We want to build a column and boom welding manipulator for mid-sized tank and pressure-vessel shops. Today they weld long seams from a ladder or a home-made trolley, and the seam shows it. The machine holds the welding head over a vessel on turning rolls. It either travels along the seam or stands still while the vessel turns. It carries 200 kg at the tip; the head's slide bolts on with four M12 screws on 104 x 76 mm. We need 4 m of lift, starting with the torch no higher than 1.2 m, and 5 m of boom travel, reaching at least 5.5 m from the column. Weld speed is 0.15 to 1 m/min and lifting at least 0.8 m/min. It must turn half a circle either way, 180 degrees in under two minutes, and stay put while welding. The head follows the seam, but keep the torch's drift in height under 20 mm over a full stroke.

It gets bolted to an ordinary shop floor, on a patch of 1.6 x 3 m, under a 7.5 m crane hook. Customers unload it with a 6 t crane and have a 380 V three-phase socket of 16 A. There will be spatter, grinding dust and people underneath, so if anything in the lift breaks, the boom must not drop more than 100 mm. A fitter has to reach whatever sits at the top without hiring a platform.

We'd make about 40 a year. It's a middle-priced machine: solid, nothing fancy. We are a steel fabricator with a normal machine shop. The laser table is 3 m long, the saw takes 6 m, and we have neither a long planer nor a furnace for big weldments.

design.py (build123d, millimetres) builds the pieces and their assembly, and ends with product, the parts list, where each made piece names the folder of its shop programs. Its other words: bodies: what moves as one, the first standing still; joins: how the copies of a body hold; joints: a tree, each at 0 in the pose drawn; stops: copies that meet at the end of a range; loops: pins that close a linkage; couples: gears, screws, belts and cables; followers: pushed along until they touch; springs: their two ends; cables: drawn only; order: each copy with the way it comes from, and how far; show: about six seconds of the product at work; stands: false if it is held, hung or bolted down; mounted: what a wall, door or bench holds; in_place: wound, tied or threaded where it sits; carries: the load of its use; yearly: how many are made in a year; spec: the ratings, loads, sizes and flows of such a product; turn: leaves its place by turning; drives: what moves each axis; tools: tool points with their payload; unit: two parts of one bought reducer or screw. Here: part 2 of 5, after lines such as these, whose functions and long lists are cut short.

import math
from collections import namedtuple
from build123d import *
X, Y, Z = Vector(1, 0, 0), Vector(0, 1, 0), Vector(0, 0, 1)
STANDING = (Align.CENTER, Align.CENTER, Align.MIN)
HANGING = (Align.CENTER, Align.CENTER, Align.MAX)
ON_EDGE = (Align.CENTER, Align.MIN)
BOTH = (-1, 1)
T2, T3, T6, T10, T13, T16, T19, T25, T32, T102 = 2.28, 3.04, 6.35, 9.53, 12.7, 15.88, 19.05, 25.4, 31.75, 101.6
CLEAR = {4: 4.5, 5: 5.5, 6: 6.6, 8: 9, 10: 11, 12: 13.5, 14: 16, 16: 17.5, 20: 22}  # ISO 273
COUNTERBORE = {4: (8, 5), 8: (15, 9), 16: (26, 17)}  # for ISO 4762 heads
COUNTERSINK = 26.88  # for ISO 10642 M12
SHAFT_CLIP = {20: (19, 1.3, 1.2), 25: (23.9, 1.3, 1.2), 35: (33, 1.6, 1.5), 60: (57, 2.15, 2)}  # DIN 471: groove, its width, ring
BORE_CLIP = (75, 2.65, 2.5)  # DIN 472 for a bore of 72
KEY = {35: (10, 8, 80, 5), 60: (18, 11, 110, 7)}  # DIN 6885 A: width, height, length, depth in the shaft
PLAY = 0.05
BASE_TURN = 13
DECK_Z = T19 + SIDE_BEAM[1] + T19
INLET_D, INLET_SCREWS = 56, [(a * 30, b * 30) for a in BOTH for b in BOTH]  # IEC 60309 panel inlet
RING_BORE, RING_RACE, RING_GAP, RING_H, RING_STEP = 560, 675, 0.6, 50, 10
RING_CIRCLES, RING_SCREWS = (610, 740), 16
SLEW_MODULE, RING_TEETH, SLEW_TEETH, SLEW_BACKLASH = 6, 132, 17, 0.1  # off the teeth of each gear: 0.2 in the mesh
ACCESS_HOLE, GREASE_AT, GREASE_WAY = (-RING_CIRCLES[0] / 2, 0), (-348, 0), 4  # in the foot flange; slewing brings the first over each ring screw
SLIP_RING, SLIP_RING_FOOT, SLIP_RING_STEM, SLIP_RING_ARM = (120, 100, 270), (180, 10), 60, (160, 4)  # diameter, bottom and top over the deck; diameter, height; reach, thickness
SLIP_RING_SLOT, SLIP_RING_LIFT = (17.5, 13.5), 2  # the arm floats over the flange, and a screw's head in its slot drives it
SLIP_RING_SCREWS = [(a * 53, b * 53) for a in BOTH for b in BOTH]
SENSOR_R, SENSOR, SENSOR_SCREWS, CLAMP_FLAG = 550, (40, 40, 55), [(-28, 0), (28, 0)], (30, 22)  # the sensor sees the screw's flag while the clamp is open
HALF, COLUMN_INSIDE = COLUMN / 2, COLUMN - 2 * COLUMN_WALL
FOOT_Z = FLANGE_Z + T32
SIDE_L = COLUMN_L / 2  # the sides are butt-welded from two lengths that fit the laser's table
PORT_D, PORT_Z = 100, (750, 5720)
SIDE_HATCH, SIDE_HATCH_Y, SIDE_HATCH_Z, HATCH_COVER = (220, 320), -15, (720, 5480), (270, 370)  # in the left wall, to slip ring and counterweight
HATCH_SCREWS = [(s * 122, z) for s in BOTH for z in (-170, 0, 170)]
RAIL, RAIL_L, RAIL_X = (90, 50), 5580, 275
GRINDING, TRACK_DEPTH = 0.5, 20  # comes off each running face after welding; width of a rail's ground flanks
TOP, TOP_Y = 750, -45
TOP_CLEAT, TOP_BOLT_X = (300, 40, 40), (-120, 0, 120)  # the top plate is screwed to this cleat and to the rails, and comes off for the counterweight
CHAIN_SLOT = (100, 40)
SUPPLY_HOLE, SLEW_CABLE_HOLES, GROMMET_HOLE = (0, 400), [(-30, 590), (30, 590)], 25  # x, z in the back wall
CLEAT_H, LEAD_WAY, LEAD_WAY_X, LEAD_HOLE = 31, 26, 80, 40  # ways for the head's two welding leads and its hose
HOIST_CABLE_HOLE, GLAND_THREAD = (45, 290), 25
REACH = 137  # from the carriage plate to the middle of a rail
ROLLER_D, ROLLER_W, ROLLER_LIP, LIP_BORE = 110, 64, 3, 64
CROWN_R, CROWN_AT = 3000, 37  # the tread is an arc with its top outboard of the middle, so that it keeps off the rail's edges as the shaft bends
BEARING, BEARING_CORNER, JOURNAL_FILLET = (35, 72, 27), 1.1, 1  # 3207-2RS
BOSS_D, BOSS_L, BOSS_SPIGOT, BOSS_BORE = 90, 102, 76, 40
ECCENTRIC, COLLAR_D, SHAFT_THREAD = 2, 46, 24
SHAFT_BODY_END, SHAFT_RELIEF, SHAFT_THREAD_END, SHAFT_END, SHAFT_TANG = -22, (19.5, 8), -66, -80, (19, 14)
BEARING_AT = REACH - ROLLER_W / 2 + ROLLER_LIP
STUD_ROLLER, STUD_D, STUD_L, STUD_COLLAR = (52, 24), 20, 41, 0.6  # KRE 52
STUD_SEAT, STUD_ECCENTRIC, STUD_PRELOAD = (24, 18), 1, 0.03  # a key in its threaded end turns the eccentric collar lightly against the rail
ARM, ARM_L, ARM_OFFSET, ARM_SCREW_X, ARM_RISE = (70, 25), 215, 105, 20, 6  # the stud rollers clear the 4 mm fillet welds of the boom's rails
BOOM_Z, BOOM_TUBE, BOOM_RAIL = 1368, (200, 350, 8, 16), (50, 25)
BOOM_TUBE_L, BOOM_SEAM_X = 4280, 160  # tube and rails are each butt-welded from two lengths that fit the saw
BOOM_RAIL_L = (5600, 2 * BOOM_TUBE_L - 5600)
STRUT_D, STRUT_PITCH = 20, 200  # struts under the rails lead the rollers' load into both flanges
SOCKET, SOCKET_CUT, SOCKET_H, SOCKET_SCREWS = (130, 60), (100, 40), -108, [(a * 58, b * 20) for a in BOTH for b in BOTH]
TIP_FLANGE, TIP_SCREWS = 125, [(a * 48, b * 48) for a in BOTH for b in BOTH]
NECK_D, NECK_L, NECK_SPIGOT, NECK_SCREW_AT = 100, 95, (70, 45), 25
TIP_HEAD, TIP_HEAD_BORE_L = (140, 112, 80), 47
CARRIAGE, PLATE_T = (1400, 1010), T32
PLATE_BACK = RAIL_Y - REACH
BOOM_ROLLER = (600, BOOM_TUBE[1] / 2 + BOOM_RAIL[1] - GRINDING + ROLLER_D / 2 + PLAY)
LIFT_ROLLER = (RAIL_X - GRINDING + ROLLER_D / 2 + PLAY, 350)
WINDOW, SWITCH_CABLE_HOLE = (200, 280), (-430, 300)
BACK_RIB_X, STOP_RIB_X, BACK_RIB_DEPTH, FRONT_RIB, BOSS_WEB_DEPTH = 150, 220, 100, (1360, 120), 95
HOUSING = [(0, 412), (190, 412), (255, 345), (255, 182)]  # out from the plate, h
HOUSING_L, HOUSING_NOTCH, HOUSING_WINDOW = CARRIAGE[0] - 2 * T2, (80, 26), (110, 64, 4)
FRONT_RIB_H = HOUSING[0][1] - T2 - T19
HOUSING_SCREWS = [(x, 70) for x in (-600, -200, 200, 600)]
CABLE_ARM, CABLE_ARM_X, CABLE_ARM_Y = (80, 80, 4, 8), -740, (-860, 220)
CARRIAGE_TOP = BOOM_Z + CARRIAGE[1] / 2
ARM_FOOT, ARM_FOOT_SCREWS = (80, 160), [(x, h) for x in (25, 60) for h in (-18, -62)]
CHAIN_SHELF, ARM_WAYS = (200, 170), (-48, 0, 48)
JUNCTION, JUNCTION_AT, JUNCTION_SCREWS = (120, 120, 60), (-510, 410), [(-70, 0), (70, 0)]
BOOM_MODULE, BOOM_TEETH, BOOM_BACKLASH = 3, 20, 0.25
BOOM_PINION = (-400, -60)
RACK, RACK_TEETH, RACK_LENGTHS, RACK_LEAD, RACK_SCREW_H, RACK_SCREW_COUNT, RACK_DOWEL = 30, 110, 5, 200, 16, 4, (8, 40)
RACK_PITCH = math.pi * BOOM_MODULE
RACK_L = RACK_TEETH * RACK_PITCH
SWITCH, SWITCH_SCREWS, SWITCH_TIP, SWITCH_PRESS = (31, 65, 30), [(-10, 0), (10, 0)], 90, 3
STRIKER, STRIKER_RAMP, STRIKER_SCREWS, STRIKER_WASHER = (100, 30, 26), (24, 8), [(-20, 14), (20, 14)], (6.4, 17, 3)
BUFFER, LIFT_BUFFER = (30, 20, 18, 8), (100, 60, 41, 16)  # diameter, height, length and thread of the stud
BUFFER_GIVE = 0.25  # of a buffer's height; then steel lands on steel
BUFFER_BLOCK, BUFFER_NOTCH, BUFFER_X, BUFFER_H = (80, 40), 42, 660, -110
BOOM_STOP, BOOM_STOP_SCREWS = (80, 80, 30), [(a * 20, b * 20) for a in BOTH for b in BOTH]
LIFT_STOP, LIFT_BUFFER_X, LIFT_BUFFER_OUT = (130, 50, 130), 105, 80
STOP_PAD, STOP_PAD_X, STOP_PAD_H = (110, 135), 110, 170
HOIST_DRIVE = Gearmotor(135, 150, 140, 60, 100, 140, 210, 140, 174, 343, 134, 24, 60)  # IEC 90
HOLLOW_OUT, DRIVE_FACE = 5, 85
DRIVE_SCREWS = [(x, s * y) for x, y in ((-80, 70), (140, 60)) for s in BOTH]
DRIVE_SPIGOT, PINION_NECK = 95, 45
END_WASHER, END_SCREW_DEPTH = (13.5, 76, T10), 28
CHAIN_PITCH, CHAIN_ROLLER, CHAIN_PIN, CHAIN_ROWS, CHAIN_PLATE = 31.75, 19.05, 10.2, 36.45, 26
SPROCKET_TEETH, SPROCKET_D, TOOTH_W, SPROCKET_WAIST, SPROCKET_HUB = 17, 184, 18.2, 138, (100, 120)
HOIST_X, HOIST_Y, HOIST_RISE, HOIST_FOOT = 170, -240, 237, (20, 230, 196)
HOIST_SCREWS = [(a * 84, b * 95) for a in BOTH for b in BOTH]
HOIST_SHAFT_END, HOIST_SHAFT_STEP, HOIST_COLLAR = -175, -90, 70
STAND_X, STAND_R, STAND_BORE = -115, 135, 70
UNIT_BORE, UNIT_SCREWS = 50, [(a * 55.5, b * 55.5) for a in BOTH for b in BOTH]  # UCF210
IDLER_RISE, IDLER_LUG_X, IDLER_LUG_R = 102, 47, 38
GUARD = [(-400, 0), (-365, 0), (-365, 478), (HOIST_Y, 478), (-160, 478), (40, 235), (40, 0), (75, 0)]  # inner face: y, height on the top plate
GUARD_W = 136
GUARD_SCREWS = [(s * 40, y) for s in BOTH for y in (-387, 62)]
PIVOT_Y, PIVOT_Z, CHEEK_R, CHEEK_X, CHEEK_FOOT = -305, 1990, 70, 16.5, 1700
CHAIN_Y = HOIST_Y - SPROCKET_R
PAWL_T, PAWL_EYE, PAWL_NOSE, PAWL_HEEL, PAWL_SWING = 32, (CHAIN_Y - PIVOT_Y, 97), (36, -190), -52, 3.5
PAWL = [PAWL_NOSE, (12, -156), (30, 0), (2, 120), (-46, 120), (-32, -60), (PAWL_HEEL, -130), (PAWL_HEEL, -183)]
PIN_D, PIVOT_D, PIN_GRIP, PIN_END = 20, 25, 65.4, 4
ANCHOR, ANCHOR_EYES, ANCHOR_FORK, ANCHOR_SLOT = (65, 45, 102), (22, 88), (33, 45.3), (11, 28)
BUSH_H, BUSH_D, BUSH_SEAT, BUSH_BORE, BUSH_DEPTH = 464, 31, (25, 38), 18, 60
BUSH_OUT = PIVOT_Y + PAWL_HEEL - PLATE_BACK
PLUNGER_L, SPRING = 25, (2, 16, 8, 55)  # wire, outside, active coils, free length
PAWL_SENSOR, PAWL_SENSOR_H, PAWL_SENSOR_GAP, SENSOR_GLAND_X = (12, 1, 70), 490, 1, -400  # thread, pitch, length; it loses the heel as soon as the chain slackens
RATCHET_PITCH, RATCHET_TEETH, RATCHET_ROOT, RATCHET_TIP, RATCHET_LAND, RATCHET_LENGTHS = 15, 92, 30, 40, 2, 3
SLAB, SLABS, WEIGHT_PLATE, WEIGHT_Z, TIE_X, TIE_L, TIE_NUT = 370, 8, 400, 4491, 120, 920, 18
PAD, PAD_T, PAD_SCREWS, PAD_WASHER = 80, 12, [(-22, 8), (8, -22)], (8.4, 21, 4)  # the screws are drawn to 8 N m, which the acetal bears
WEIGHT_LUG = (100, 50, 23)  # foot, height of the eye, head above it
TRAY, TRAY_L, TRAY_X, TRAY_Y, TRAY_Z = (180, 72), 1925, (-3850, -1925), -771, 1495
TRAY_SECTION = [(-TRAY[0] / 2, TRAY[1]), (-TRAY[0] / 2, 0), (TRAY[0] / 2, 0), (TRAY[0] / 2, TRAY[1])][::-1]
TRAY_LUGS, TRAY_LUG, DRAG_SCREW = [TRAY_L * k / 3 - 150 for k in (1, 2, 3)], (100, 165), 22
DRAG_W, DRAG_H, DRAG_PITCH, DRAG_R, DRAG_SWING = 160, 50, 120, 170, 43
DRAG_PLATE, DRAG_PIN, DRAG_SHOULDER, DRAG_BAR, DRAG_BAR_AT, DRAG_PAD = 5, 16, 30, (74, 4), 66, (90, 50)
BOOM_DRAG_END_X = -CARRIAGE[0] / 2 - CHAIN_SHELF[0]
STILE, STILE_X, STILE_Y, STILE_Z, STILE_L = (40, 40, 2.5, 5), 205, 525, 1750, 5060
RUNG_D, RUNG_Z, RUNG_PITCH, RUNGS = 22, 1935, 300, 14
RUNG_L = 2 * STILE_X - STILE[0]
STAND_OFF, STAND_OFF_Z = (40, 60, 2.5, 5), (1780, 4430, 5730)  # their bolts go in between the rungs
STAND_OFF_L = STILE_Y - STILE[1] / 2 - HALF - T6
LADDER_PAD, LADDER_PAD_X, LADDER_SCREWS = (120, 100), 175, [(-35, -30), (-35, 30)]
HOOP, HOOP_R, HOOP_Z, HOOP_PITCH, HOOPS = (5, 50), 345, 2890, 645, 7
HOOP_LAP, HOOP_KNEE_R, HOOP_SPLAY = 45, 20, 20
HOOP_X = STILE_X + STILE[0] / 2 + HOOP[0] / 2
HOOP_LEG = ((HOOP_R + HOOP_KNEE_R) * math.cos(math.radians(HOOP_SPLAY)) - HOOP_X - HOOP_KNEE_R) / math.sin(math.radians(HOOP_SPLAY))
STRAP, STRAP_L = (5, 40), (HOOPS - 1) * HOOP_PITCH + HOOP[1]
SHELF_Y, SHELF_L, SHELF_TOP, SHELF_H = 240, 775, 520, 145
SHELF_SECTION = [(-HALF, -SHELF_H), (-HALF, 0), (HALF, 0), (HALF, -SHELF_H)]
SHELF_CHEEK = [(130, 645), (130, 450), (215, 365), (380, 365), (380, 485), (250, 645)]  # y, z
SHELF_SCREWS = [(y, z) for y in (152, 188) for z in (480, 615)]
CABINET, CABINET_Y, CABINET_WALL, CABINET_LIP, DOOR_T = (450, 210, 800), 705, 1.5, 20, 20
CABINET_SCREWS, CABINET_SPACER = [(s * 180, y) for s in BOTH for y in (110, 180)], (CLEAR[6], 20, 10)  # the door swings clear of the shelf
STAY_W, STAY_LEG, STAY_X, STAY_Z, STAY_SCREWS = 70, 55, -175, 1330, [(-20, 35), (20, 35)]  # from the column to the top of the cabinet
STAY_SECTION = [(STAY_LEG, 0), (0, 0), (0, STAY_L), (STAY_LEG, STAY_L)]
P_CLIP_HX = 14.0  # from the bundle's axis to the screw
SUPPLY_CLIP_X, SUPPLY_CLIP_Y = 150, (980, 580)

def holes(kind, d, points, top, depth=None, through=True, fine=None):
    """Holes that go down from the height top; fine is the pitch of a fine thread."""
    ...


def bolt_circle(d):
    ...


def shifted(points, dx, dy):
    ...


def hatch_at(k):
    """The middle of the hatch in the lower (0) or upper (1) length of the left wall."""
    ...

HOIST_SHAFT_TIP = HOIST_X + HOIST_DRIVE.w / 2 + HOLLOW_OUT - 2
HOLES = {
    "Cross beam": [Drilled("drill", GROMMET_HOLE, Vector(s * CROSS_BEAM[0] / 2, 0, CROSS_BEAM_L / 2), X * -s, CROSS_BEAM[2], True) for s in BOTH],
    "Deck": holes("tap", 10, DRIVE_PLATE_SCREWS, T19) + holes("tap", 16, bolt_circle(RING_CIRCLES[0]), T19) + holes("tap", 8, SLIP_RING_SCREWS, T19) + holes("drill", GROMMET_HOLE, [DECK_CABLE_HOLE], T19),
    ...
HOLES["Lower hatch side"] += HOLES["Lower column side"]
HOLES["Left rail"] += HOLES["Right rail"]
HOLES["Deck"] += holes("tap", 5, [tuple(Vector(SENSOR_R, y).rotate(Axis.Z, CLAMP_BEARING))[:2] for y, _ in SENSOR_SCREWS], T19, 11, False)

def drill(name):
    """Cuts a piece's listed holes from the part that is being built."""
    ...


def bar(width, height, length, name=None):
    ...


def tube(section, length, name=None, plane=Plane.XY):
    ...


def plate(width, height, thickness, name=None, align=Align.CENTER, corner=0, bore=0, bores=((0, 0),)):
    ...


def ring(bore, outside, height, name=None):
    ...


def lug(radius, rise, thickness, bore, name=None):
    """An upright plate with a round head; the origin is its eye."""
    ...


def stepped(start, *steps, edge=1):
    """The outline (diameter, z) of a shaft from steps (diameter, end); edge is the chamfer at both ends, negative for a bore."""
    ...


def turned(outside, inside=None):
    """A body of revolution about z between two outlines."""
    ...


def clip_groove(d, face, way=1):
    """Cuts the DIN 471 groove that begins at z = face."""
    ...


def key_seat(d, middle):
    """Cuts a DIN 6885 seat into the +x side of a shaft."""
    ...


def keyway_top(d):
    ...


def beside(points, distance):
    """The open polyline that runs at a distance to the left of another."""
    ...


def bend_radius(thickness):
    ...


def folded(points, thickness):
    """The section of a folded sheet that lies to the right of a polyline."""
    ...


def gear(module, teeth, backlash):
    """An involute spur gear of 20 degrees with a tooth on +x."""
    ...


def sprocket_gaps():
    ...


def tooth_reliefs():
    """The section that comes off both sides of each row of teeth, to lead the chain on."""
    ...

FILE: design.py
def make_lower_column_side():
    return plate(COLUMN_INSIDE, SIDE_L, T10, "Lower column side", ON_EDGE, bore=PORT_D, bores=[(0, PORT_Z[0] - FOOT_Z)])


def make_upper_column_side():
    return plate(COLUMN_INSIDE, SIDE_L, T10, None, ON_EDGE, bore=PORT_D, bores=[(0, PORT_Z[1] - FOOT_Z - SIDE_L)])


def hatch_side(name, k):
    with BuildPart() as side:
        with BuildSketch():
            Rectangle(COLUMN_INSIDE, SIDE_L, align=ON_EDGE)
            with Locations(hatch_at(k)):
                RectangleRounded(*SIDE_HATCH, 20, mode=Mode.SUBTRACT)
        extrude(amount=T10)
        drill(name)
    return side.part


def make_lower_hatch_side():
    return hatch_side("Lower hatch side", 0)


def make_upper_hatch_side():
    return hatch_side("Upper hatch side", 1)


def make_hatch_cover():
    return plate(*HATCH_COVER, T3, corner=10, bore=CLEAR[6], bores=HATCH_SCREWS)


# Each pair of rails is held to gauge in a jig while it is welded on, so the welds take up the error of the box or tube. The weldment is stress-relieved
# by vibration, without heat, and straightened; its rails are then ground on three faces, across their seams, in place of planing, and stay free of paint
def rail(section, length, turn, name=None):
    """A bright flat with a ground edge and two ground flanks; the edge faces +x, turned by so many degrees."""
    width, thickness = section
    with BuildPart() as part:
        with BuildSketch(Plane.XY.rotated((0, 0, turn))):
            with Locations((-width / 2, 0)):
                Rectangle(width - GRINDING - TRACK_DEPTH, thickness, align=(Align.MIN, Align.CENTER))
                Rectangle(width - GRINDING, thickness - 2 * GRINDING, align=(Align.MIN, Align.CENTER))
        extrude(amount=length)
        if name:
            drill(name)
    return part.part


def make_left_rail():
    return rail(RAIL, RAIL_L, 180, "Left rail")


def make_right_rail():
    return rail(RAIL, RAIL_L, 0, "Right rail")


def make_ratchet_strip():
    teeth = [p for k in range(RATCHET_TEETH) for p in ((RATCHET_ROOT, k * RATCHET_PITCH), (RATCHET_TIP, (k + 1) * RATCHET_PITCH - RATCHET_LAND), (RATCHET_TIP, (k + 1) * RATCHET_PITCH))]
    with BuildPart() as strip:
        with BuildSketch():
            Polygon((0, 0), *teeth, (0, RATCHET_TEETH * RATCHET_PITCH), align=None)
        extrude(amount=T19)
    return strip.part


def make_top_plate():
    with BuildPart() as top:
        with BuildSketch():
            with Locations((0, TOP_Y)):
                RectangleRounded(TOP, TOP, 5)
            with Locations((0, 0), (0, CHAIN_Y)):
                RectangleRounded(*CHAIN_SLOT, 8, mode=Mode.SUBTRACT)
        extrude(amount=T19)
        drill("Top plate")
    return top.part


def make_top_cleat():
    return bar(*TOP_CLEAT, "Top cleat")


def make_lift_stop():
    return bar(*LIFT_STOP, "Lift stop")


def make_drag_chain_pad():
    return plate(*DRAG_PAD, T13, "Drag chain pad")


# ---------------------------------------------------------------- hoist and counterweight

def make_bearing_stand():
    return lug(STAND_R, HOIST_RISE, T19, STAND_BORE, "Bearing stand")


def make_idler_lug():
    return lug(IDLER_LUG_R, IDLER_RISE, T13, BEARING[0] + 0.3, "Idler lug")


IDLER_GRIP = 2 * (IDLER_LUG_X + T13) + 0.4
IDLER_PIN = stepped(-IDLER_GRIP / 2 - 5, (BEARING[0] - 0.01, IDLER_GRIP / 2 + 5))
IDLER_SPACER = (stepped(0, (COLLAR_D, IDLER_LUG_X - BEARING[2] - 0.1), edge=0.5), stepped(0, (BEARING[0] + 0.2, IDLER_LUG_X - BEARING[2] - 0.1), edge=-0.5))
HOIST_SHAFT = stepped(HOIST_SHAFT_END, (UNIT_BORE - 0.02, HOIST_SHAFT_STEP), (HOIST_DRIVE.bore - 0.02, SPROCKET_HUB[1] / 2), (HOIST_COLLAR, HOIST_X - HOIST_DRIVE.w / 2 - HOLLOW_OUT),
                      (HOIST_DRIVE.bore - 0.02, HOIST_SHAFT_TIP))


def make_idler_pin():
    with BuildPart() as pin:
        add(turned(IDLER_PIN))
        for side in BOTH:
            clip_groove(BEARING[0], side * IDLER_GRIP / 2, side)
    return pin.part


def make_idler_spacer():
    return turned(*IDLER_SPACER)


def make_hoist_shaft():
    with BuildPart() as shaft:
        add(turned(HOIST_SHAFT))
        clip_groove(HOIST_DRIVE.bore, -SPROCKET_HUB[1] / 2, -1)
        for middle in (0, HOIST_X):
            key_seat(HOIST_DRIVE.bore, middle)
        drill("Hoist shaft")
    return shaft.part


def sprocket_outline(start, end, hub):
    near, far = (CHAIN_ROWS - TOOTH_W) / 2, (CHAIN_ROWS + TOOTH_W) / 2
    return stepped(start, (hub, -far), (SPROCKET_D, -near), (SPROCKET_WAIST, near), (SPROCKET_D, far), (hub, end))


def bearing_bore(start):
    """The seat of two bearings behind a lip."""
    return stepped(start, (LIP_BORE, start + ROLLER_LIP), (BEARING[1] - 0.02, start + ROLLER_W), edge=-1)


IDLER_START = -BEARING[2] - ROLLER_LIP
SPROCKET = (sprocket_outline(-SPROCKET_HUB[1] / 2, SPROCKET_HUB[1] / 2, SPROCKET_HUB[0]), stepped(-SPROCKET_HUB[1] / 2, (HOIST_DRIVE.bore, SPROCKET_HUB[1] / 2), edge=-1))
IDLER = (sprocket_outline(IDLER_START, IDLER_START + ROLLER_W, ROLLER_D), bearing_bore(IDLER_START))


def make_sprocket():
    with BuildPart() as sprocket:
        add(turned(*SPROCKET))
        revolve(tooth_reliefs().faces(), Axis.Z, mode=Mode.SUBTRACT)
        extrude(sprocket_gaps(), amount=CHAIN_ROWS, both=True, mode=Mode.SUBTRACT)
        Box(keyway_top(HOIST_DRIVE.bore), KEY[HOIST_DRIVE.bore][0], SPROCKET_HUB[1], align=(Align.MIN, Align.CENTER, Align.CENTER), mode=Mode.SUBTRACT)
    return sprocket.part


def make_idler():
    with BuildPart() as idler:
        add(turned(*IDLER))
        revolve(tooth_reliefs().faces(), Axis.Z, mode=Mode.SUBTRACT)
        add(Pos(0, 0, BEARING[2]) * ring(0, *BORE_CLIP[:2]), mode=Mode.SUBTRACT)
        extrude(sprocket_gaps(), amount=CHAIN_ROWS, both=True, mode=Mode.SUBTRACT)
    return idler.part


GUARD_SECTION = beside(GUARD, T2)


def guard_half(section, screws):
    with BuildPart() as guard:
        extrude(Plane.YZ * folded(section, T2), amount=GUARD_W / 2, both=True)
        with Locations(*screws):
            Hole(CLEAR[6] / 2 + 0.5)
    return guard.part


def make_guard_front():
    return guard_half(GUARD_SECTION[:4], GUARD_SCREWS[::2])


def make_guard_back():
    return guard_half(GUARD_SECTION[3:], GUARD_SCREWS[1::2])


def guard_side(corners):
    """The corners run from the foot up to the parting line over the hoist shaft."""
    with BuildPart() as side:
        with BuildSketch() as outline:
            Polygon((HOIST_Y, 0), (corners[0][0], 0), *corners[1:], align=None)
            fillet([outline.vertices().sort_by_distance((*p, 0))[0] for p in corners[1:-1]], bend_radius(T2) + T2)
            with Locations((HOIST_Y, HOIST_RISE)):
                Circle(HOIST_COLLAR / 2 + 3, mode=Mode.SUBTRACT)
        extrude(amount=T2, dir=Z)
    return side.part


def make_guard_front_side():
    return guard_side(GUARD_SECTION[1:4])


def make_guard_back_side():
    return guard_side(GUARD_SECTION[6:2:-1])


def make_weight_slab():
    return plate(SLAB, SLAB, T102, "Weight slab", corner=20)


def make_weight_plate():
    return plate(WEIGHT_PLATE, WEIGHT_PLATE, T19, "Weight plate", corner=10, bore=CLEAR[20], bores=[(s * TIE_X, 0) for s in BOTH])


def make_guide_pad():
    return plate(PAD, PAD, PAD_T, "Guide pad", corner=12)


def make_weight_lug():
    foot, rise, head = WEIGHT_LUG
    with BuildPart() as part:
        with BuildSketch() as outline:
            Polygon((-foot / 2, -rise), (foot / 2, -rise), (head, head), (-head, head), align=None)
            fillet(outline.vertices().group_by(Axis.Y)[-1], 4)
        extrude(amount=T32)
        drill("Weight lug")
    return part.part


def make_chain_anchor():
    with BuildPart() as anchor:
        Box(*ANCHOR, align=STANDING)
        Box(ANCHOR_FORK[0], ANCHOR[1], ANCHOR_FORK[1], align=STANDING, mode=Mode.SUBTRACT)
        with Locations((0, 0, ANCHOR[2])):
            Box(ANCHOR_SLOT[0], ANCHOR[1], ANCHOR_SLOT[1], align=HANGING, mode=Mode.SUBTRACT)  # for the chain's middle plates
        drill("Chain anchor")
    return anchor.part


def pin_outline(d):
    outline = stepped(-PIN_GRIP / 2 - PIN_END, (d + 0.05, -CHEEK_X - 1), (d - 0.08, PIN_GRIP / 2 + PIN_END))  # one end is a press fit
    outline[2] = (d + 0.05, -CHEEK_X - 3)  # its lead-in
    return outline


def grooved_pin(d):
    with BuildPart() as pin:
        add(turned(pin_outline(d)))
        for side in BOTH:
            clip_groove(d, side * PIN_GRIP / 2, side)
    return pin.part


def make_hanger_pin():
    return grooved_pin(PIN_D)


def make_pawl_pin():
    return grooved_pin(PIVOT_D)


# ---------------------------------------------------------------- carriage

def make_carriage_plate():
    with BuildPart() as part:
        with BuildSketch():
            Rectangle(*CARRIAGE)
            RectangleRounded(*WINDOW, 40, mode=Mode.SUBTRACT)
            for x, h in (BOOM_ROLLER, LIFT_ROLLER):
                with GridLocations(2 * x, 2 * h, 2, 2):
                    Circle(BOSS_SPIGOT / 2 + 0.5, mode=Mode.SUBTRACT)
            with Locations(BOOM_PINION):
                Circle(DRIVE_SPIGOT / 2 + 1, mode=Mode.SUBTRACT)
        extrude(amount=PLATE_T)
        drill("Carriage plate")
    return part.part


def make_front_rib():
    return plate(*FRONT_RIB, T19, "Front rib", ON_EDGE)


def make_switch_rib():
    return plate(CARRIAGE[1], BACK_RIB_DEPTH, T19, "Switch rib", ON_EDGE)


def make_stop_rib():
    return plate(CARRIAGE[1], BACK_RIB_DEPTH, T19, None, ON_EDGE)


def make_boss_web():
    return plate(FRONT_RIB_H - BOOM_ROLLER[1] - BOSS_D / 2, BOSS_WEB_DEPTH, T19, None, (Align.MIN, Align.MIN))


def make_stop_pad():
    return plate(*STOP_PAD, T25, None, ON_EDGE)


def make_stop_web():
    """It braces the stop pad, and its edges are the steel stops beside the buffers."""
    return plate(T25 + 2 * (1 - BUFFER_GIVE) * LIFT_BUFFER[1], STOP_PAD[1], T13, None, ON_EDGE)


def make_buffer_block():
    """The buffer stands in a notch between two steel noses; the origin lies on its seat."""
    width, length = BUFFER_BLOCK
    with BuildPart() as block:
        with BuildSketch():
            with Locations((0, -length)):
                Rectangle(width, length + (1 - BUFFER_GIVE) * BUFFER[1], align=ON_EDGE)
            RectangleRounded(BUFFER_NOTCH, length, 4, align=ON_EDGE, mode=Mode.SUBTRACT)
        extrude(amount=T32)
        drill("Buffer block")
    return block.part


ROLLER_BOSS = (stepped(-PLATE_T, (BOSS_SPIGOT, 0), (BOSS_D, BOSS_L)), stepped(-PLATE_T, (BOSS_BORE, BOSS_L), edge=-0.5))
ROLLER = (stepped(0, (ROLLER_D + 0.2, ROLLER_W), edge=2), bearing_bore(0))  # as turned, before its crown is ground
SHAFT_SHANK = stepped(SHAFT_END, (SHAFT_TANG[0], SHAFT_THREAD_END), (SHAFT_THREAD, SHAFT_BODY_END - SHAFT_RELIEF[1]), (SHAFT_RELIEF[0], SHAFT_BODY_END), (BOSS_BORE - PLAY, BOSS_L), edge=0)
SHAFT_SHANK[2], SHAFT_SHANK[6:7] = (SHAFT_THREAD, SHAFT_THREAD_END + 2.5), [(BOSS_BORE - PLAY - 2, SHAFT_BODY_END), (BOSS_BORE - PLAY, SHAFT_BODY_END + 1)]  # lead-ins
SHAFT_JOURNAL = [(COLLAR_D, BOSS_L)] + stepped(BOSS_L, (COLLAR_D, BEARING_AT), (BEARING[0] - 0.01, BEARING_AT + 2 * BEARING[2] + 6))[2:]


def make_roller_boss():
    return turned(*ROLLER_BOSS)


def make_roller():
    with BuildPart() as roller:
        add(turned(*ROLLER))
        with BuildSketch(Plane.XZ):
            Rectangle(ROLLER_D, ROLLER_W, align=Align.MIN)
            with Locations((ROLLER_D / 2 - CROWN_R, CROWN_AT)):
                Circle(CROWN_R, mode=Mode.SUBTRACT)
        revolve(axis=Axis.Z, mode=Mode.SUBTRACT)
        add(Pos(0, 0, ROLLER_LIP + 2 * BEARING[2]) * ring(0, *BORE_CLIP[:2]), mode=Mode.SUBTRACT)
    return roller.part


def shaft_journal():
    with BuildPart() as journal:
        add(turned(SHAFT_JOURNAL))
        fillet(journal.edges().filter_by(GeomType.CIRCLE).sort_by_distance((0, 0, BEARING_AT))[0], JOURNAL_FILLET)
        clip_groove(BEARING[0], BEARING_AT + 2 * BEARING[2])
    return journal.part


def make_eccentric_shaft():
    with BuildPart() as shaft:
        add(turned(SHAFT_SHANK))
        add(Pos(ECCENTRIC, 0) * shaft_journal())
        with Locations(*[(0, s * (SHAFT_TANG[1] + SHAFT_TANG[0]) / 2, SHAFT_END) for s in BOTH]):
            Box(SHAFT_TANG[0], SHAFT_TANG[0], SHAFT_THREAD_END - SHAFT_END - 2, align=STANDING, mode=Mode.SUBTRACT)  # spanner flats
    return shaft.part


def make_roller_arm():
    return bar(*ARM, ARM_L, "Roller arm")


def make_hanger_cheek():
    back, foot = PLATE_BACK - PIVOT_Y, CHEEK_FOOT - PIVOT_Z
    with BuildPart() as cheek:
        with BuildSketch():
            with BuildLine():
                head = CenterArc((0, 0), CHEEK_R, -20, 195)
                Polyline(head @ 1, (back, CARRIAGE_TOP - PIVOT_Z), (back, foot), (back + 40, foot), head @ 0)
            make_face()
        extrude(amount=T16)
        drill("Hanger cheek")
    return cheek.part


def make_pawl():
    with BuildPart() as pawl:
        with BuildSketch() as outline:
            Polygon(*PAWL, align=None)
            fillet(outline.vertices().sort_by(Axis.Y)[1:], 12)
        extrude(amount=PAWL_T)
        drill("Pawl")
    return pawl.part


PLUNGER_BUSH = (stepped(-BUSH_SEAT[1], (BUSH_SEAT[0] + 0.05, 0), (BUSH_D, BUSH_OUT)),
                [(0, -BUSH_SEAT[1]), (0, BUSH_OUT - BUSH_DEPTH), (BUSH_BORE, BUSH_OUT - BUSH_DEPTH), (BUSH_BORE, BUSH_OUT - 0.5), (BUSH_BORE + 1, BUSH_OUT)])
PLUNGER = stepped(0, (BUSH_BORE - 0.08, PLUNGER_L), edge=2)


def make_plunger_bush():
    return turned(*PLUNGER_BUSH)


def make_plunger():
    return turned(PLUNGER)


def make_plunger_spring():
    return ring(SPRING[1] - 2 * SPRING[0], SPRING[1], BUSH_DEPTH - PLUNGER_L)


def make_lower_housing():
    with BuildPart() as housing:
        extrude(Plane.YZ * folded(HOUSING, T2), amount=HOUSING_L / 2, both=True)
        with Locations(*[(x, n, HOUSING[0][1]) for x, n in HOUSING_SCREWS]):
            Hole(CLEAR[8] / 2)
    return housing.part


def make_upper_housing():
    top, bottom = (Vector(0, *p) for p in HOUSING[1:3])
    with BuildPart() as housing:
        add(make_lower_housing())
        with BuildSketch(Plane((top + bottom) / 2, x_dir=X, z_dir=X.cross(bottom - top))):
            RectangleRounded(*HOUSING_WINDOW)
        extrude(amount=2 * T2, both=True, mode=Mode.SUBTRACT)
    return housing.part


def make_housing_end():
    with BuildPart() as end:
        with BuildSketch() as outline:
            Polygon((0, HOUSING[-1][1]), *HOUSING[::-1], align=None)
            fillet([outline.vertices().sort_by_distance((*p, 0))[0] for p in HOUSING[1:3]], bend_radius(T2) + T2)
            with Locations((REACH, HOUSING[-1][1])):
                RectangleRounded(HOUSING_NOTCH[0], 2 * HOUSING_NOTCH[1], 3, mode=Mode.SUBTRACT)
        extrude(amount=T2)
    return end.part


def make_cable_arm():
    return tube(CABLE_ARM, CABLE_ARM_Y[1] - CABLE_ARM_Y[0], "Cable arm")


def make_arm_cap():
    return plate(*CABLE_ARM[:2], T3, corner=CABLE_ARM[3])


def make_arm_foot():
    return plate(*ARM_FOOT, T13, "Arm foot", (Align.MIN, Align.CENTER))


def make_chain_shelf():
    return plate(*CHAIN_SHELF, T6, "Chain shelf", (Align.MIN, Align.CENTER), 5, LEAD_HOLE, [(CABLE_ARM_X - BOOM_DRAG_END_X, y) for y in ARM_WAYS])


def make_striker():
    with BuildPart() as striker:
        with BuildSketch():
            x, y = STRIKER[0] / 2, STRIKER[1]
            Polygon((-x, 0), (x, 0), (x, y - STRIKER_RAMP[1]), (x - STRIKER_RAMP[0], y), (STRIKER_RAMP[0] - x, y), (-x, y - STRIKER_RAMP[1]), align=None)
        extrude(amount=STRIKER[2])
        drill("Striker")
    return striker.part


# ---------------------------------------------------------------- boom

def make_tail_tube():
    return tube(BOOM_TUBE, BOOM_TUBE_L, "Tail tube", Plane.YZ)


def make_tip_tube():
    return tube(BOOM_TUBE, BOOM_TUBE_L, "Tip tube", Plane.YZ)


def make_boom_strut():
    return ring(0, STRUT_D, BOOM_TUBE[1])


def make_long_boom_rail():
    return rail(BOOM_RAIL[::-1], BOOM_RAIL_L[0], 90)


def make_short_boom_rail():
    return rail(BOOM_RAIL[::-1], BOOM_RAIL_L[1], 90)


def make_tail_plate():
    return plate(*BOOM_TUBE[:2], T6, corner=BOOM_TUBE[3])


def make_tip_plate():
    with BuildPart() as part:
        with BuildSketch():
            RectangleRounded(BOOM_TUBE[0], BOOM_TUBE[1] + 2 * BOOM_RAIL[1], 5)
            with Locations((0, SOCKET_H)):
                RectangleRounded(*SOCKET_CUT, 7, mode=Mode.SUBTRACT)
        extrude(amount=T13)
        drill("Tip plate")
    return part.part


def make_tip_flange():
    return plate(TIP_FLANGE, TIP_FLANGE, T13, "Tip flange", corner=5)


TIP_NECK = stepped(0, (NECK_D, NECK_L), (NECK_SPIGOT[0] - 0.1, NECK_L + NECK_SPIGOT[1]))


def make_tip_neck():
    with BuildPart() as neck:
        add(turned(TIP_NECK))
        drill("Tip neck")
    return neck.part


def make_tip_head():
    with BuildPart() as head:
        Box(*TIP_HEAD, align=STANDING)
        Cylinder(NECK_SPIGOT[0] / 2, TIP_HEAD_BORE_L, align=STANDING, mode=Mode.SUBTRACT)
        drill("Tip head")
    return head.part


def make_rack():
    """The pitch line lies on the x axis; each end is the middle of a gap."""
    slope = math.tan(math.radians(20))
    flank = [(RACK_PITCH / 4 - BOOM_BACKLASH / 2 - y * slope, y) for y in (-1.25 * BOOM_MODULE, BOOM_MODULE)]
    tooth = [(-x, y) for x, y in flank] + flank[::-1]
    teeth = [p for k in range(RACK_TEETH) for p in shifted(tooth, (k + 0.5) * RACK_PITCH, 0)]
    with BuildPart() as rack:
        with BuildSketch():
            Polygon((0, BOOM_MODULE - RACK), (RACK_L, BOOM_MODULE - RACK), (RACK_L, flank[0][1]), *teeth[::-1], (0, flank[0][1]), align=None)
        extrude(amount=RACK)
        drill("Rack")
    return rack.part


def make_boom_stop():
    return bar(*BOOM_STOP, "Boom stop")


def make_tray_lug():
    return plate(*TRAY_LUG, T13, "Tray lug", ON_EDGE)


TRAY_SCREWS = [(x, s * DRAG_SCREW) for x in TRAY_LUGS for s in BOTH]


def make_tray():
    with BuildPart() as tray:
        extrude(Plane.YZ * folded(TRAY_SECTION, T2), amount=TRAY_L, dir=X)  # two lengths that fit the laser's table
        with Locations(*TRAY_SCREWS):
            Hole(CLEAR[6] / 2)
    return tray.part


# ---------------------------------------------------------------- ladder and shelf

def make_stile():
    return tube(STILE, STILE_L)


def make_rung():
    return ring(0, RUNG_D, RUNG_L)


def make_stand_off():
    return tube(STAND_OFF, STAND_OFF_L)


def make_ladder_pad():
    return plate(*LADDER_PAD, T6, corner=5, bore=CLEAR[8] + 1, bores=LADDER_SCREWS)


def make_hoop():
    with BuildPart() as hoop:
        with BuildLine() as path:
            edge = Line((HOOP_X, 0), (HOOP_X, HOOP_LAP))
            for radius, angle, straight in ((HOOP_KNEE_R, -HOOP_SPLAY, HOOP_LEG), (HOOP_R, 180 + 2 * HOOP_SPLAY, HOOP_LEG), (HOOP_KNEE_R, -HOOP_SPLAY, HOOP_LAP)):
                edge = JernArc(edge @ 1, edge % 1, radius, angle)
                edge = Line(edge @ 1, edge @ 1 + (edge % 1) * straight)
        with BuildSketch(Plane((HOOP_X, 0, 0), x_dir=X, z_dir=Y)):
            Rectangle(*HOOP)
        sweep(path=path.wire())
    return hoop.part


def make_cage_strap():
    return bar(*STRAP, STRAP_L)

HOLES["Shelf"] = holes("tap", 6, [(CABINET_Y + y - SHELF_Y, x) for x, y in CABINET_SCREWS], 0, T6)
HOLES["Shelf"] += holes("tap", 5, [(y - SHELF_Y, -SUPPLY_CLIP_X - P_CLIP_HX) for y in SUPPLY_CLIP_Y], 0, T6)


def make_shelf():
    with BuildPart() as shelf:
        extrude(Plane.YZ * folded(SHELF_SECTION, T6), amount=SHELF_L, dir=X)
        drill("Shelf")
    return shelf.part


def make_shelf_cheek():
    with BuildPart() as cheek:
        with BuildSketch():
            Polygon(*SHELF_CHEEK, align=None)
            with Locations(*SHELF_SCREWS):
                Circle(CLEAR[8] / 2 + 0.5, mode=Mode.SUBTRACT)
        extrude(amount=T10)
    return cheek.part


def make_cabinet_stay():
    with BuildPart() as stay:
        extrude(Plane.YZ * folded(STAY_SECTION, T6), amount=STAY_W / 2, both=True)
        with Locations(*STAY_SCREWS):
            Hole(CLEAR[6] / 2 + 0.5)
    return stay.part


# ---------------------------------------------------------------- bought: fasteners and bearings

SHAFT_CLIP_FORM = {20: (4, 2.6, 2, 4, 3.6), 25: (4.4, 3, 2, 4, 4), 35: (5.6, 3.9, 2.5, 5, 5), 60: (7.4, 5.8, 2.5, 5, 7)}  # lug height, back, plier hole, lug width, gap
SET_SCREW = (6, 20)
TOOTHED_WASHER = (6.4, 11, 0.7)  # DIN 6798 A
LUG_T, LUG_MOUTH, BOND_LUG_MOUTH = 1, (22, 0, 3), (22, 0, 4.5)  # ring terminals DIN 46234 for M6, 6 and 16 mm2
BORE_CLIP_FORM = (7.8, 6.4, 3, 9.6)
UNIT_FLANGE, UNIT_HUB, UNIT_MIDDLE, UNIT_RING = (143, 18), (112, 40), 22, (62.5, 3, 54.6)  # UCF210
ACROSS_FLATS = {6: 10, 8: 13, 10: 16, 12: 18, 14: 21, 16: 24, 20: 30, 22: 27, 24: 36, 25: 30}
HEX_HEAD = {6: 4, 8: 5.3, 10: 6.4, 12: 7.5, 14: 8.8, 16: 10, 20: 12.5}
SOCKET_HEAD = {4: (7, 3), 5: (8.5, 4), 6: (10, 5), 8: (13, 6), 10: (16, 8), 12: (18, 10), 16: (24, 14)}  # diameter, key
BUTTON_HEAD = {6: (10.5, 3.3, 4), 8: (14, 4.4, 5), 12: (21, 6.6, 8)}  # diameter, height, key
# Screws are of class 8.8 or better; all but the earth bolts go in with medium thread locker.
SCREWS = {
    "Inlet screw": ("ISO4762", 5, 16), "Sensor screw": ("ISO4762", 5, 12), "Junction screw": ("ISO4762", 5, 12), "Drive plate screw": ("ISO4762", 10, 30),
    "Reducer screw": ("ISO4762", 10, 25), "End screw": ("ISO4017", 12, 35), "Ring screw": ("ISO4762", 16, 60), "Flange bolt": ("ISO4017", 16, 60),
    "Cover screw": ("ISO7380", 8, 16), "Hoist bolt": ("ISO4017", 12, 35), "Bearing bolt": ("ISO4017", 14, 35), "Guard screw": ("ISO7380", 6, 12),
    "Pad screw": ("ISO4762", 8, 25), "Arm screw": ("ISO4762", 12, 50), "Switch screw": ("ISO4762", 4, 35), "Striker screw": ("ISO7380", 6, 40),
    "Housing screw": ("ISO7380", 8, 16), "Arm foot screw": ("ISO4762", 10, 30), "Tip screw": ("ISO4762", 10, 25), "Head bolt": ("ISO4017", 12, 40),
    "Rack screw": ("ISO4762", 8, 30), "Stop screw": ("ISO4762", 8, 30), "Tray screw": ("ISO7380", 6, 12), "Drag chain screw": ("ISO7380", 6, 16),
    "Ladder bolt": ("ISO4017", 8, 16), "Shelf bolt": ("ISO4017", 8, 20), "Cabinet screw": ("ISO7380", 6, 20), "Cleat screw": ("ISO4762", 6, 40),
    "Socket screw": ("ISO4762", 4, 12), "Saddle screw": ("ISO7380", 6, 12), "Earth bolt": ("ISO4017", 6, 10), "Top bolt": ("ISO4017", 12, 40),
    "Top screw": ("ISO10642", 12, 40), "Hatch screw": ("ISO7380", 6, 12), "Slip ring screw": ("ISO4762", 8, 25), "Stay bolt": ("ISO4017", 6, 16),
    "Clip screw": ("ISO4762", 5, 8),
}


def hexagon(across):
    with BuildSketch() as outline:
        RegularPolygon(across / 2, 6, major_radius=False)
    return outline.sketch


def make_screw(standard, d, length):
    with BuildPart() as screw:
        Cylinder(d / 2, length, align=HANGING)
        chamfer(screw.edges().sort_by(Axis.Z)[0], 0.5)
        if standard == "ISO4017":
            extrude(hexagon(ACROSS_FLATS[d]), amount=HEX_HEAD[d])
        elif standard == "ISO10642":
            Cone(d / 2, COUNTERSINK / 2, (COUNTERSINK - d) / 2, align=HANGING)
            extrude(hexagon(BUTTON_HEAD[d][2]), amount=-3, mode=Mode.SUBTRACT)
        else:
            across, height, key = BUTTON_HEAD[d] if standard == "ISO7380" else (SOCKET_HEAD[d][0], d, SOCKET_HEAD[d][1])
            Cylinder(across / 2, height, align=STANDING)
            fillet(screw.edges().sort_by(Axis.Z)[-1], height * (0.8 if standard == "ISO7380" else 0.1))
            extrude(Pos(0, 0, height) * hexagon(key), amount=-0.55 * height, mode=Mode.SUBTRACT)
    return screw.part


def make_nut(d, height):
    with BuildPart() as nut:
        extrude(hexagon(ACROSS_FLATS[d]), amount=height)
        Hole(d / 2)
    return nut.part


def make_idler_set_screw():
    d, length = SET_SCREW
    with BuildPart() as screw:
        add(turned(stepped(-length, (d, 0), edge=0.5)))
        extrude(hexagon(d / 2), amount=-d / 2, mode=Mode.SUBTRACT)
    return screw.part


def make_tie_rod():
    return turned(stepped(-TIE_L, (20, 0)))


def make_rack_dowel():
    return turned(stepped(0, RACK_DOWEL, edge=0.5))


def make_access_plug():
    with BuildPart() as plug:
        add(turned(stepped(-9, (GLAND_THREAD, 0), (GLAND_THREAD + 3, 4), edge=0.5)))
        extrude(Pos(0, 0, 4) * hexagon(10), amount=-6, mode=Mode.SUBTRACT)
    return plug.part


def make_grease_nipple():
    with BuildPart() as nipple:
        add(turned([(6, -5.5), (6, 3), (4.5, 5), (4.5, 6.5), (6.5, 8), (4, 10.5)]))
        extrude(hexagon(7), amount=3)
        Hole(1)
    return nipple.part


def make_end_washer():
    return ring(*END_WASHER)


def make_key(d):
    width, height, length, _ = KEY[d]
    with BuildPart() as key:
        with BuildSketch():
            SlotOverall(length, width)
        extrude(amount=height)
    return key.part


def make_shaft_clip(d):
    groove, _, thickness = SHAFT_CLIP[d]
    lug_h, back, hole, lug_w, gap = SHAFT_CLIP_FORM[d]
    inner, across = groove / 2, (gap + lug_w) / 2
    with BuildPart() as clip:
        with BuildSketch() as flat:
            with Locations((0, 0.2 * back)):
                Circle(inner + 0.8 * back)  # off centre: the ring thins towards its lugs
            with Locations(*[(s * across, -0.6 * inner) for s in BOTH]):
                Rectangle(lug_w, inner + lug_h, align=(Align.CENTER, Align.MAX))
            Circle(inner + lug_h, mode=Mode.INTERSECT)
            Circle(inner, mode=Mode.SUBTRACT)
            Rectangle(gap, inner + 2 * lug_h, align=(Align.CENTER, Align.MAX), mode=Mode.SUBTRACT)
            fillet(flat.vertices(), 0.15 * back)
            with Locations(*[(s * across, -math.sqrt((inner + lug_h - hole) ** 2 - across ** 2)) for s in BOTH]):
                Circle(hole / 2, mode=Mode.SUBTRACT)  # for the pliers
        extrude(amount=thickness)
    return clip.part


def make_bore_clip():
    lug_h, back, hole, gap = BORE_CLIP_FORM
    outer = BORE_CLIP[0] / 2
    reach, across = outer - lug_h + hole, gap / 2 + hole
    turn = math.asin(across / reach)
    with BuildPart() as clip:
        with BuildSketch() as flat:
            Circle(outer + back)
            with Locations((0, -0.2 * back)):
                Circle(outer - 0.8 * back, mode=Mode.SUBTRACT)
            with Locations(Rot(0, 0, math.degrees(turn)) * Pos(-gap / 4, -outer)):
                Rectangle(2 * hole + gap / 2, 2 * lug_h)
            mirror(about=Plane.YZ)
            Circle(outer, mode=Mode.INTERSECT)
            Rectangle(gap, 2 * outer, align=(Align.CENTER, Align.MAX), mode=Mode.SUBTRACT)
            fillet(flat.vertices(), 0.2 * back)
            with Locations(*[(s * across, -reach * math.cos(turn)) for s in BOTH]):
                Circle(hole / 2, mode=Mode.SUBTRACT)
        extrude(amount=BORE_CLIP[2])
    return clip.part


def make_bearing_inner_ring():
    with BuildPart() as part:
        add(ring(BEARING[0], COLLAR_D + 1, BEARING[2]))
        fillet(part.edges().filter_by(GeomType.CIRCLE).group_by(SortBy.RADIUS)[0], BEARING_CORNER)
    return part.part


def make_bearing_outer_ring():
    return ring(COLLAR_D + 1.1, BEARING[1], BEARING[2])  # with its balls and seals


def make_roller_stud():
    width = STUD_ROLLER[1] + 2 * STUD_COLLAR
    with BuildPart() as stud:
        add(turned(stepped(-width, (36, 3 - width), (26, -3), (36, 0), (STUD_D, STUD_L), edge=0.5)))
        with Locations((-STUD_ECCENTRIC, 0)):
            Cylinder(STUD_SEAT[0] / 2, STUD_SEAT[1], align=STANDING)
        for end, depth in ((-width, 6), (STUD_L, -6)):
            extrude(Pos(0, 0, end) * hexagon(10), amount=depth, mode=Mode.SUBTRACT)
    return stud.part


def make_stud_roller():
    top, bottom = -STUD_COLLAR, -STUD_COLLAR - STUD_ROLLER[1]
    return turned(stepped(bottom, (STUD_ROLLER[0], top)), stepped(bottom, (36.4, bottom + 2.5), (26.1, top - 2.5), (36.4, top), edge=0))


def raceway(play):
    middle = (RING_H + RING_STEP) / 2
    return [(RING_RACE + play, middle - 12), (RING_RACE + 24 + play, middle), (RING_RACE + play, middle + 12)]


def make_slewing_inner_ring():
    with BuildPart() as part:
        add(turned([(RING_RACE, 0), *raceway(0), (RING_RACE, RING_H)], stepped(0, (RING_BORE, RING_H), edge=-1)))
        with Locations(*[(x, y, RING_H) for x, y in bolt_circle(RING_CIRCLES[0])]):
            CounterBoreHole(CLEAR[16] / 2, COUNTERBORE[16][0] / 2, COUNTERBORE[16][1])
    return part.part


def make_slewing_gear_ring():
    top = RING_H + RING_STEP
    with BuildPart() as part:
        extrude(Pos(0, 0, RING_STEP) * Rot(0, 0, BASE_TURN - 90 + 180 / RING_TEETH) * gear(SLEW_MODULE, RING_TEETH, SLEW_BACKLASH), amount=RING_H, dir=Z)
        add(turned([(RING_RACE + RING_GAP, 0), *raceway(RING_GAP), (RING_RACE + RING_GAP, top)]), mode=Mode.SUBTRACT)
        with Locations(*[(x, y, top) for x, y in bolt_circle(RING_CIRCLES[1])]):
            Hole(8, 36)
        with Locations((*GREASE_AT, top)):
            Hole(GREASE_WAY / 2, top / 2)
    return part.part


def make_flange_bearing():
    """The housing, with the outer ring of its insert."""
    side, thickness = UNIT_FLANGE
    with BuildPart() as housing:
        add(plate(side, side, thickness, corner=16, bore=CLEAR[14], bores=UNIT_SCREWS))
        Cone(UNIT_HUB[0] / 2, 0.45 * UNIT_HUB[0], UNIT_HUB[1], align=STANDING)
        with Locations((0, 0, UNIT_HUB[1] - 10)):
            Cylinder(3, UNIT_HUB[0] / 2 + 8, rotation=(90, 0, 0), align=STANDING)  # grease nipple
        add(turned(insert_ring(0.1)), mode=Mode.SUBTRACT)
        Hole(UNIT_RING[0] / 2 + PLAY)
    return housing.part


def insert_ring(play):
    d, start, end = UNIT_RING
    return stepped(start, (d + play, UNIT_MIDDLE - 6), (d + 12 + play, UNIT_MIDDLE + 6 + play), (d + play, end), edge=0)


def make_flange_bearing_ring():
    return turned(insert_ring(0), stepped(UNIT_RING[1], (UNIT_BORE, UNIT_RING[2]), edge=-1))


def make_buffer(d, height, stud, size):
    return turned(stepped(-stud, (size, 0), (d, height), edge=0.5))


def make_chain_link():
    """The connecting link at an end of the lift chain; the origin is the pin that goes through the anchor."""
    with BuildPart() as link:
        for x, thickness in ((-ANCHOR[0] / 2 - 4, 3.5), (-3.5, 7), (ANCHOR[0] / 2 + 0.5, 3.5)):
            with BuildSketch(Plane.YZ.offset(x)):
                with Locations((0, CHAIN_PITCH / 2)):
                    SlotCenterToCenter(CHAIN_PITCH, CHAIN_PLATE, rotation=90)
            extrude(amount=thickness)
        with Locations((0, 0, 0), (0, 0, CHAIN_PITCH)):
            Cylinder(CHAIN_PIN / 2, 80, rotation=(0, 90, 0))
    return link.part


# ---------------------------------------------------------------- bought: gearmotors
# The output axis is z; the worm and the motor lie along y at x = centres. Teeth, windings and bearings inside are plain

def on_worm(g, outside, inside=None):
    return Plane((g.centres, 0, 0), x_dir=X, z_dir=Y) * turned(outside, inside)


def motor_stations(g):
    """Along the worm's axis: where the fins begin and end, and where the cowl ends."""
    end = g.face + g.length
    return g.face + 35, end - 60 - g.brake, end


def terminal_box(g):
    """The middle of the terminal box."""
    return Vector(g.centres - g.box + 25, motor_stations(g)[0] + 55, 0)


def make_reducer_case(g):
    half, wheel = g.w / 2, 0.8 * g.centres
    with BuildPart() as case:
        Cylinder(g.r, g.w - 16)
        fillet(case.edges().filter_by(GeomType.CIRCLE), 10)
        Cylinder(0.72 * g.r, g.w - 6)  # bearing covers
        Cylinder(g.bore / 2 + 22, g.w)
        with PolarLocations(0.62 * g.r, 6):
            Cylinder(0.05 * g.r, g.w + 2)  # their screws
        add(on_worm(g, stepped(-g.case, (g.barrel, g.case), (g.flange, g.face), edge=3)))
        if g.brake:
            with Locations((HOIST_RISE, 0, 0)):
                Box(*HOIST_FOOT, align=(Align.MAX, Align.CENTER, Align.CENTER))
                Box(HOIST_RISE, HOIST_FOOT[1], g.w - 30, align=(Align.MAX, Align.CENTER, Align.CENTER))
            with Locations(*[(HOIST_RISE, y, z) for z, y in HOIST_SCREWS]):
                Cylinder(CLEAR[12] / 2, 2 * HOIST_FOOT[0], rotation=(0, 90, 0), mode=Mode.SUBTRACT)
            with Locations((-g.r, 0, 0)):
                Cylinder(10, 30, rotation=(0, 90, 0))  # breather
        else:
            add(Pos(30, 0, DRIVE_FACE - 12) * plate(260, 170, 12, corner=15, bore=CLEAR[10], bores=shifted(DRIVE_SCREWS, -30, 0)))
            Cylinder(DRIVE_SPIGOT / 2, DRIVE_FACE + 4, align=STANDING)
            with Locations((0, 0, half)):
                Cylinder(35, DRIVE_FACE, align=STANDING, mode=Mode.SUBTRACT)
        Cylinder(wheel + 6, 0.5 * g.w, mode=Mode.SUBTRACT)  # oil bath
        Hole(g.bore / 2 + 10 + PLAY)
        add(on_worm(g, stepped(8 - g.case, (25.1, 30 - g.case), (0.6 * g.barrel + 10, g.case - 15), (25.1, g.case + 12), (g.flange - 24, g.face), edge=0)), mode=Mode.SUBTRACT)
    return case.part


def make_worm_wheel(g):
    half, hub = g.w / 2 + HOLLOW_OUT, g.w / 4 - 0.1
    with BuildPart() as wheel:
        add(turned(stepped(-half, (g.bore + 20, -hub), (g.bore + 34, -16), (1.6 * g.centres, 16), (g.bore + 34, hub), (g.bore + 20, half)), stepped(-half, (g.bore, half), edge=-1)))
        Box(keyway_top(g.bore), KEY[g.bore][0], 2 * half, align=(Align.MIN, Align.CENTER, Align.CENTER), mode=Mode.SUBTRACT)
    return wheel.part


def make_worm(g):
    """The worm, with the carrier and disc of the cycloidal stage at its end."""
    with BuildPart() as worm:
        add(on_worm(g, stepped(8.1 - g.case, (25, -30), (0.4 * g.centres - 1, 30), (25, g.case + 12.1), (g.flange - 30, g.face - 12))))
        add(on_worm(g, stepped(g.face - 36, (g.shaft + 13, g.face), edge=0)), mode=Mode.SUBTRACT)
    return worm.part


def make_motor_rotor(g):
    front, back, end = motor_stations(g)
    with BuildPart() as rotor:
        add(on_worm(g, stepped(g.face - 34, (g.shaft + 12, g.face - 14), (g.shaft, front + 0.1), (0.5 * g.body, back - 15.1), (g.shaft, end - 42), (40, end - 16))))
        with Locations(Plane((g.centres, end - 29, 0), x_dir=X, z_dir=Y)):
            with PolarLocations(0.22 * g.body, 7):
                Box(0.32 * g.body, 3, 24)  # fan
    return rotor.part


def make_motor_stator(g):
    front, back, _ = motor_stations(g)
    with BuildPart() as stator:
        with BuildSketch(Plane((g.centres, front, 0), x_dir=X, z_dir=Y)):
            Circle(0.44 * g.body)
            with PolarLocations(0.45 * g.body, 24):
                Rectangle(0.1 * g.body, 3)
        extrude(amount=back - front)
        add(on_worm(g, stepped(g.face, (g.flange, front - 12), (0.94 * g.body, front), edge=0)))
        with Locations(terminal_box(g) - X * 25):
            Box(g.box - 0.3 * g.body, 94, 94, align=(Align.MIN, Align.CENTER, Align.CENTER))
            Box(8, 100, 100, align=(Align.MIN, Align.CENTER, Align.CENTER))
        add(on_worm(g, stepped(g.face, (g.shaft + 0.1, front), (0.5 * g.body + 1, back - 15), (g.shaft + 0.1, back), edge=0)), mode=Mode.SUBTRACT)
    return stator.part


def make_motor_cowl(g):
    _, back, end = motor_stations(g)
    with BuildPart() as cowl:
        add(on_worm(g, [(g.body, back), (g.body, end - 10), (g.body - 20, end)], [(g.body - 4, back), (g.body - 4, end - 11), (g.body - 22, end - 2), (0, end - 2), (0, end)]))
        with Locations(Plane((g.centres, end, 0), x_dir=X, z_dir=Y)):
            with PolarLocations(0.27 * g.body, 16):
                Box(0.22 * g.body, 6, 6, mode=Mode.SUBTRACT)  # air grille
    return cowl.part


def make_motor_brake(g):
    back = motor_stations(g)[1]
    with BuildPart() as brake:
        add(on_worm(g, stepped(back, (128, back + 9), (104, back + 19), (128, back + g.brake - 4)), stepped(back, (g.shaft + 0.4, back + g.brake - 4), edge=0)))
    return brake.part


# ---------------------------------------------------------------- bought: drag chains

def make_drag_link(bars=BOTH, recess=DRAG_BAR[1]):
    """Its eyes lie on the z axis and its pins one pitch along x. It bends towards -y; its heels stop it when straight and when fully bent."""
    heel, top = Vector(0.5 - DRAG_SHOULDER, 0), DRAG_H / 2 - 0.2
    bent = heel.rotate(Axis.Z, DRAG_SWING)
    slant = (bent.X + (top + bent.Y) * math.tan(math.radians(DRAG_SWING)), -top)
    with BuildPart() as link:
        with BuildSketch(Plane.XY.offset(DRAG_W / 2)):
            Polygon((DRAG_PITCH - DRAG_SHOULDER, -top), (DRAG_PITCH - DRAG_SHOULDER, top), (0, top), (heel.X, top / 4), heel, bent, slant, align=None)
            Circle(DRAG_PIN / 2 + 0.1, mode=Mode.SUBTRACT)
        extrude(amount=0.2 - DRAG_PLATE)
        with BuildSketch(Plane.XY.offset(DRAG_W / 2 - DRAG_PLATE)):
            with Locations((DRAG_PITCH - DRAG_SHOULDER / 2, 0)):
                SlotCenterToCenter(DRAG_SHOULDER, 2 * top)
        extrude(amount=-DRAG_PLATE)
        with Locations((DRAG_PITCH / 2, 0, DRAG_W / 2)):
            Box(DRAG_PITCH - 2 * DRAG_SHOULDER, 2 * top, 2 * DRAG_PLATE, align=HANGING)
        with Locations((DRAG_PITCH, 0, DRAG_W / 2)):
            Cylinder(DRAG_PIN / 2, 2 * DRAG_PLATE, align=HANGING)
        mirror(about=Plane.XY)
        with Locations(*[(DRAG_BAR_AT, s * (DRAG_H / 2 - recess - DRAG_BAR[1] / 2)) for s in bars]):
            Box(*DRAG_BAR, DRAG_W - 4 * DRAG_PLATE)
    return link.part


def make_drag_end(side):
    """An end link, with one cross bar that is screwed down."""
    with BuildPart() as end:
        add(make_drag_link([side], 0))
        with Locations(*[(DRAG_BAR_AT, 0, s * DRAG_SCREW) for s in BOTH]):
            Cylinder(CLEAR[6] / 2, DRAG_H, rotation=(90, 0, 0), mode=Mode.SUBTRACT)
    return end.part


# ---------------------------------------------------------------- bought: electrics

def make_limit_switch():
    with BuildPart() as switch:
        with Locations((0, -8, 0)):
            Box(*SWITCH, align=(Align.CENTER, Align.MIN, Align.MIN))
        axis = Plane((0, 0, SWITCH[2] / 2), x_dir=X, z_dir=Y)
        add(axis * turned(stepped(50, (20, 68))))
        add(axis * turned(stepped(40, (14.2, 48), (10.1, 68), edge=0)), mode=Mode.SUBTRACT)
        with Locations(*[(x, y, SWITCH[2]) for x, y in SWITCH_SCREWS]):
            CounterBoreHole(CLEAR[4] / 2, COUNTERBORE[4][0] / 2, COUNTERBORE[4][1])
    return switch.part


def make_switch_plunger():
    with BuildPart() as plunger:
        add(Plane((0, 0, SWITCH[2] / 2), x_dir=X, z_dir=Y) * turned(stepped(45, (14, 48), (10, SWITCH_TIP - 7), edge=0)))
        with Locations((0, SWITCH_TIP - 6, SWITCH[2] / 2)):
            Cylinder(6, 5)  # roller
    return plunger.part


def eared_box(size, screws):
    """A housing on a foot plate with two holes for M5."""
    with BuildPart() as box:
        with BuildSketch():
            RectangleRounded(*size[:2], 5)
        extrude(amount=size[2])
        add(plate(2 * screws[1][0] + 14, 20, 4, corner=4, bore=CLEAR[5], bores=screws))
    return box.part


def make_slew_sensor():
    return eared_box(SENSOR, SENSOR_SCREWS)


def make_pawl_sensor():
    return turned(stepped(0, (PAWL_SENSOR[0], PAWL_SENSOR[2]), edge=0.5))


def slip_ring_stem(play):
    _, bottom, top = SLIP_RING
    return stepped(0, (SLIP_RING_STEM + play, bottom + 20 - play), (SLIP_RING_STEM + 30 + play, top - 20 + play), edge=0)


def make_slip_ring_hub():
    with BuildPart() as hub:
        Cylinder(SLIP_RING_FOOT[0] / 2, SLIP_RING_FOOT[1], align=STANDING)
        with Locations(*SLIP_RING_SCREWS):
            Hole(CLEAR[8] / 2)
        add(turned(slip_ring_stem(0)))
    return hub.part


def make_slip_ring_housing():
    (d, bottom, top), (reach, thickness) = SLIP_RING, SLIP_RING_ARM
    with BuildPart() as housing:
        add(turned(stepped(bottom, (d, top), edge=3)))
        with BuildSketch(Plane.XY.offset(FOOT_Z + SLIP_RING_LIFT - DECK_Z)):
            with Locations((-reach / 2, 0)):
                SlotCenterToCenter(reach, 30)
            with Locations((-reach, 0)):
                SlotOverall(*SLIP_RING_SLOT, mode=Mode.SUBTRACT)
        extrude(amount=thickness)  # the arm by which the column turns it
        add(turned(slip_ring_stem(0.1)), mode=Mode.SUBTRACT)
    return housing.part


def make_junction_box():
    return eared_box(JUNCTION, JUNCTION_SCREWS)


def make_supply_inlet():
    with BuildPart() as inlet:
        add(plate(76, 76, 6, corner=6, bore=CLEAR[5], bores=INLET_SCREWS))
        add(turned(stepped(-30, (INLET_D - 1, 0), (62, 55))))
        with Locations((0, 0, 55)):
            Hole(27, 37)
            with PolarLocations(15, 5):
                Cylinder(2.5, 37, align=HANGING)
    return inlet.part


def make_head_socket():
    with BuildPart() as socket:
        add(plate(*SOCKET, 4, corner=7, bore=CLEAR[4], bores=SOCKET_SCREWS))
        add(Pos(0, 0, -30) * plate(SOCKET_CUT[0] - 1, SOCKET_CUT[1] - 1, 30, corner=7))
        with Locations((0, 0, 4)):
            with GridLocations(10, 16, 8, 2):
                Hole(2, 15)
    return socket.part


def make_grommet(wall, hole=GROMMET_HOLE, skin=0):
    """Skin is the thickness of a membrane, which is pierced for the lead."""
    with BuildPart() as grommet:
        add(turned(stepped(-wall - 2, (hole + 1, -wall), (hole, 0), (hole + 5, 2), edge=0.5)))
        with Locations((0, 0, 2 - skin)):
            Cylinder((hole - 9) / 2, wall + 4, align=HANGING, mode=Mode.SUBTRACT)
    return grommet.part


def make_earth_lug(mouth):
    with BuildPart() as part:
        add(ring(6.5, 11, LUG_T))
        with Locations((10, 0)):
            Box(12, 5, LUG_T, align=STANDING)
        with Locations(mouth):
            Cylinder(mouth[2] - 0.1, 8, rotation=(0, 90, 0), align=HANGING)
    return part.part
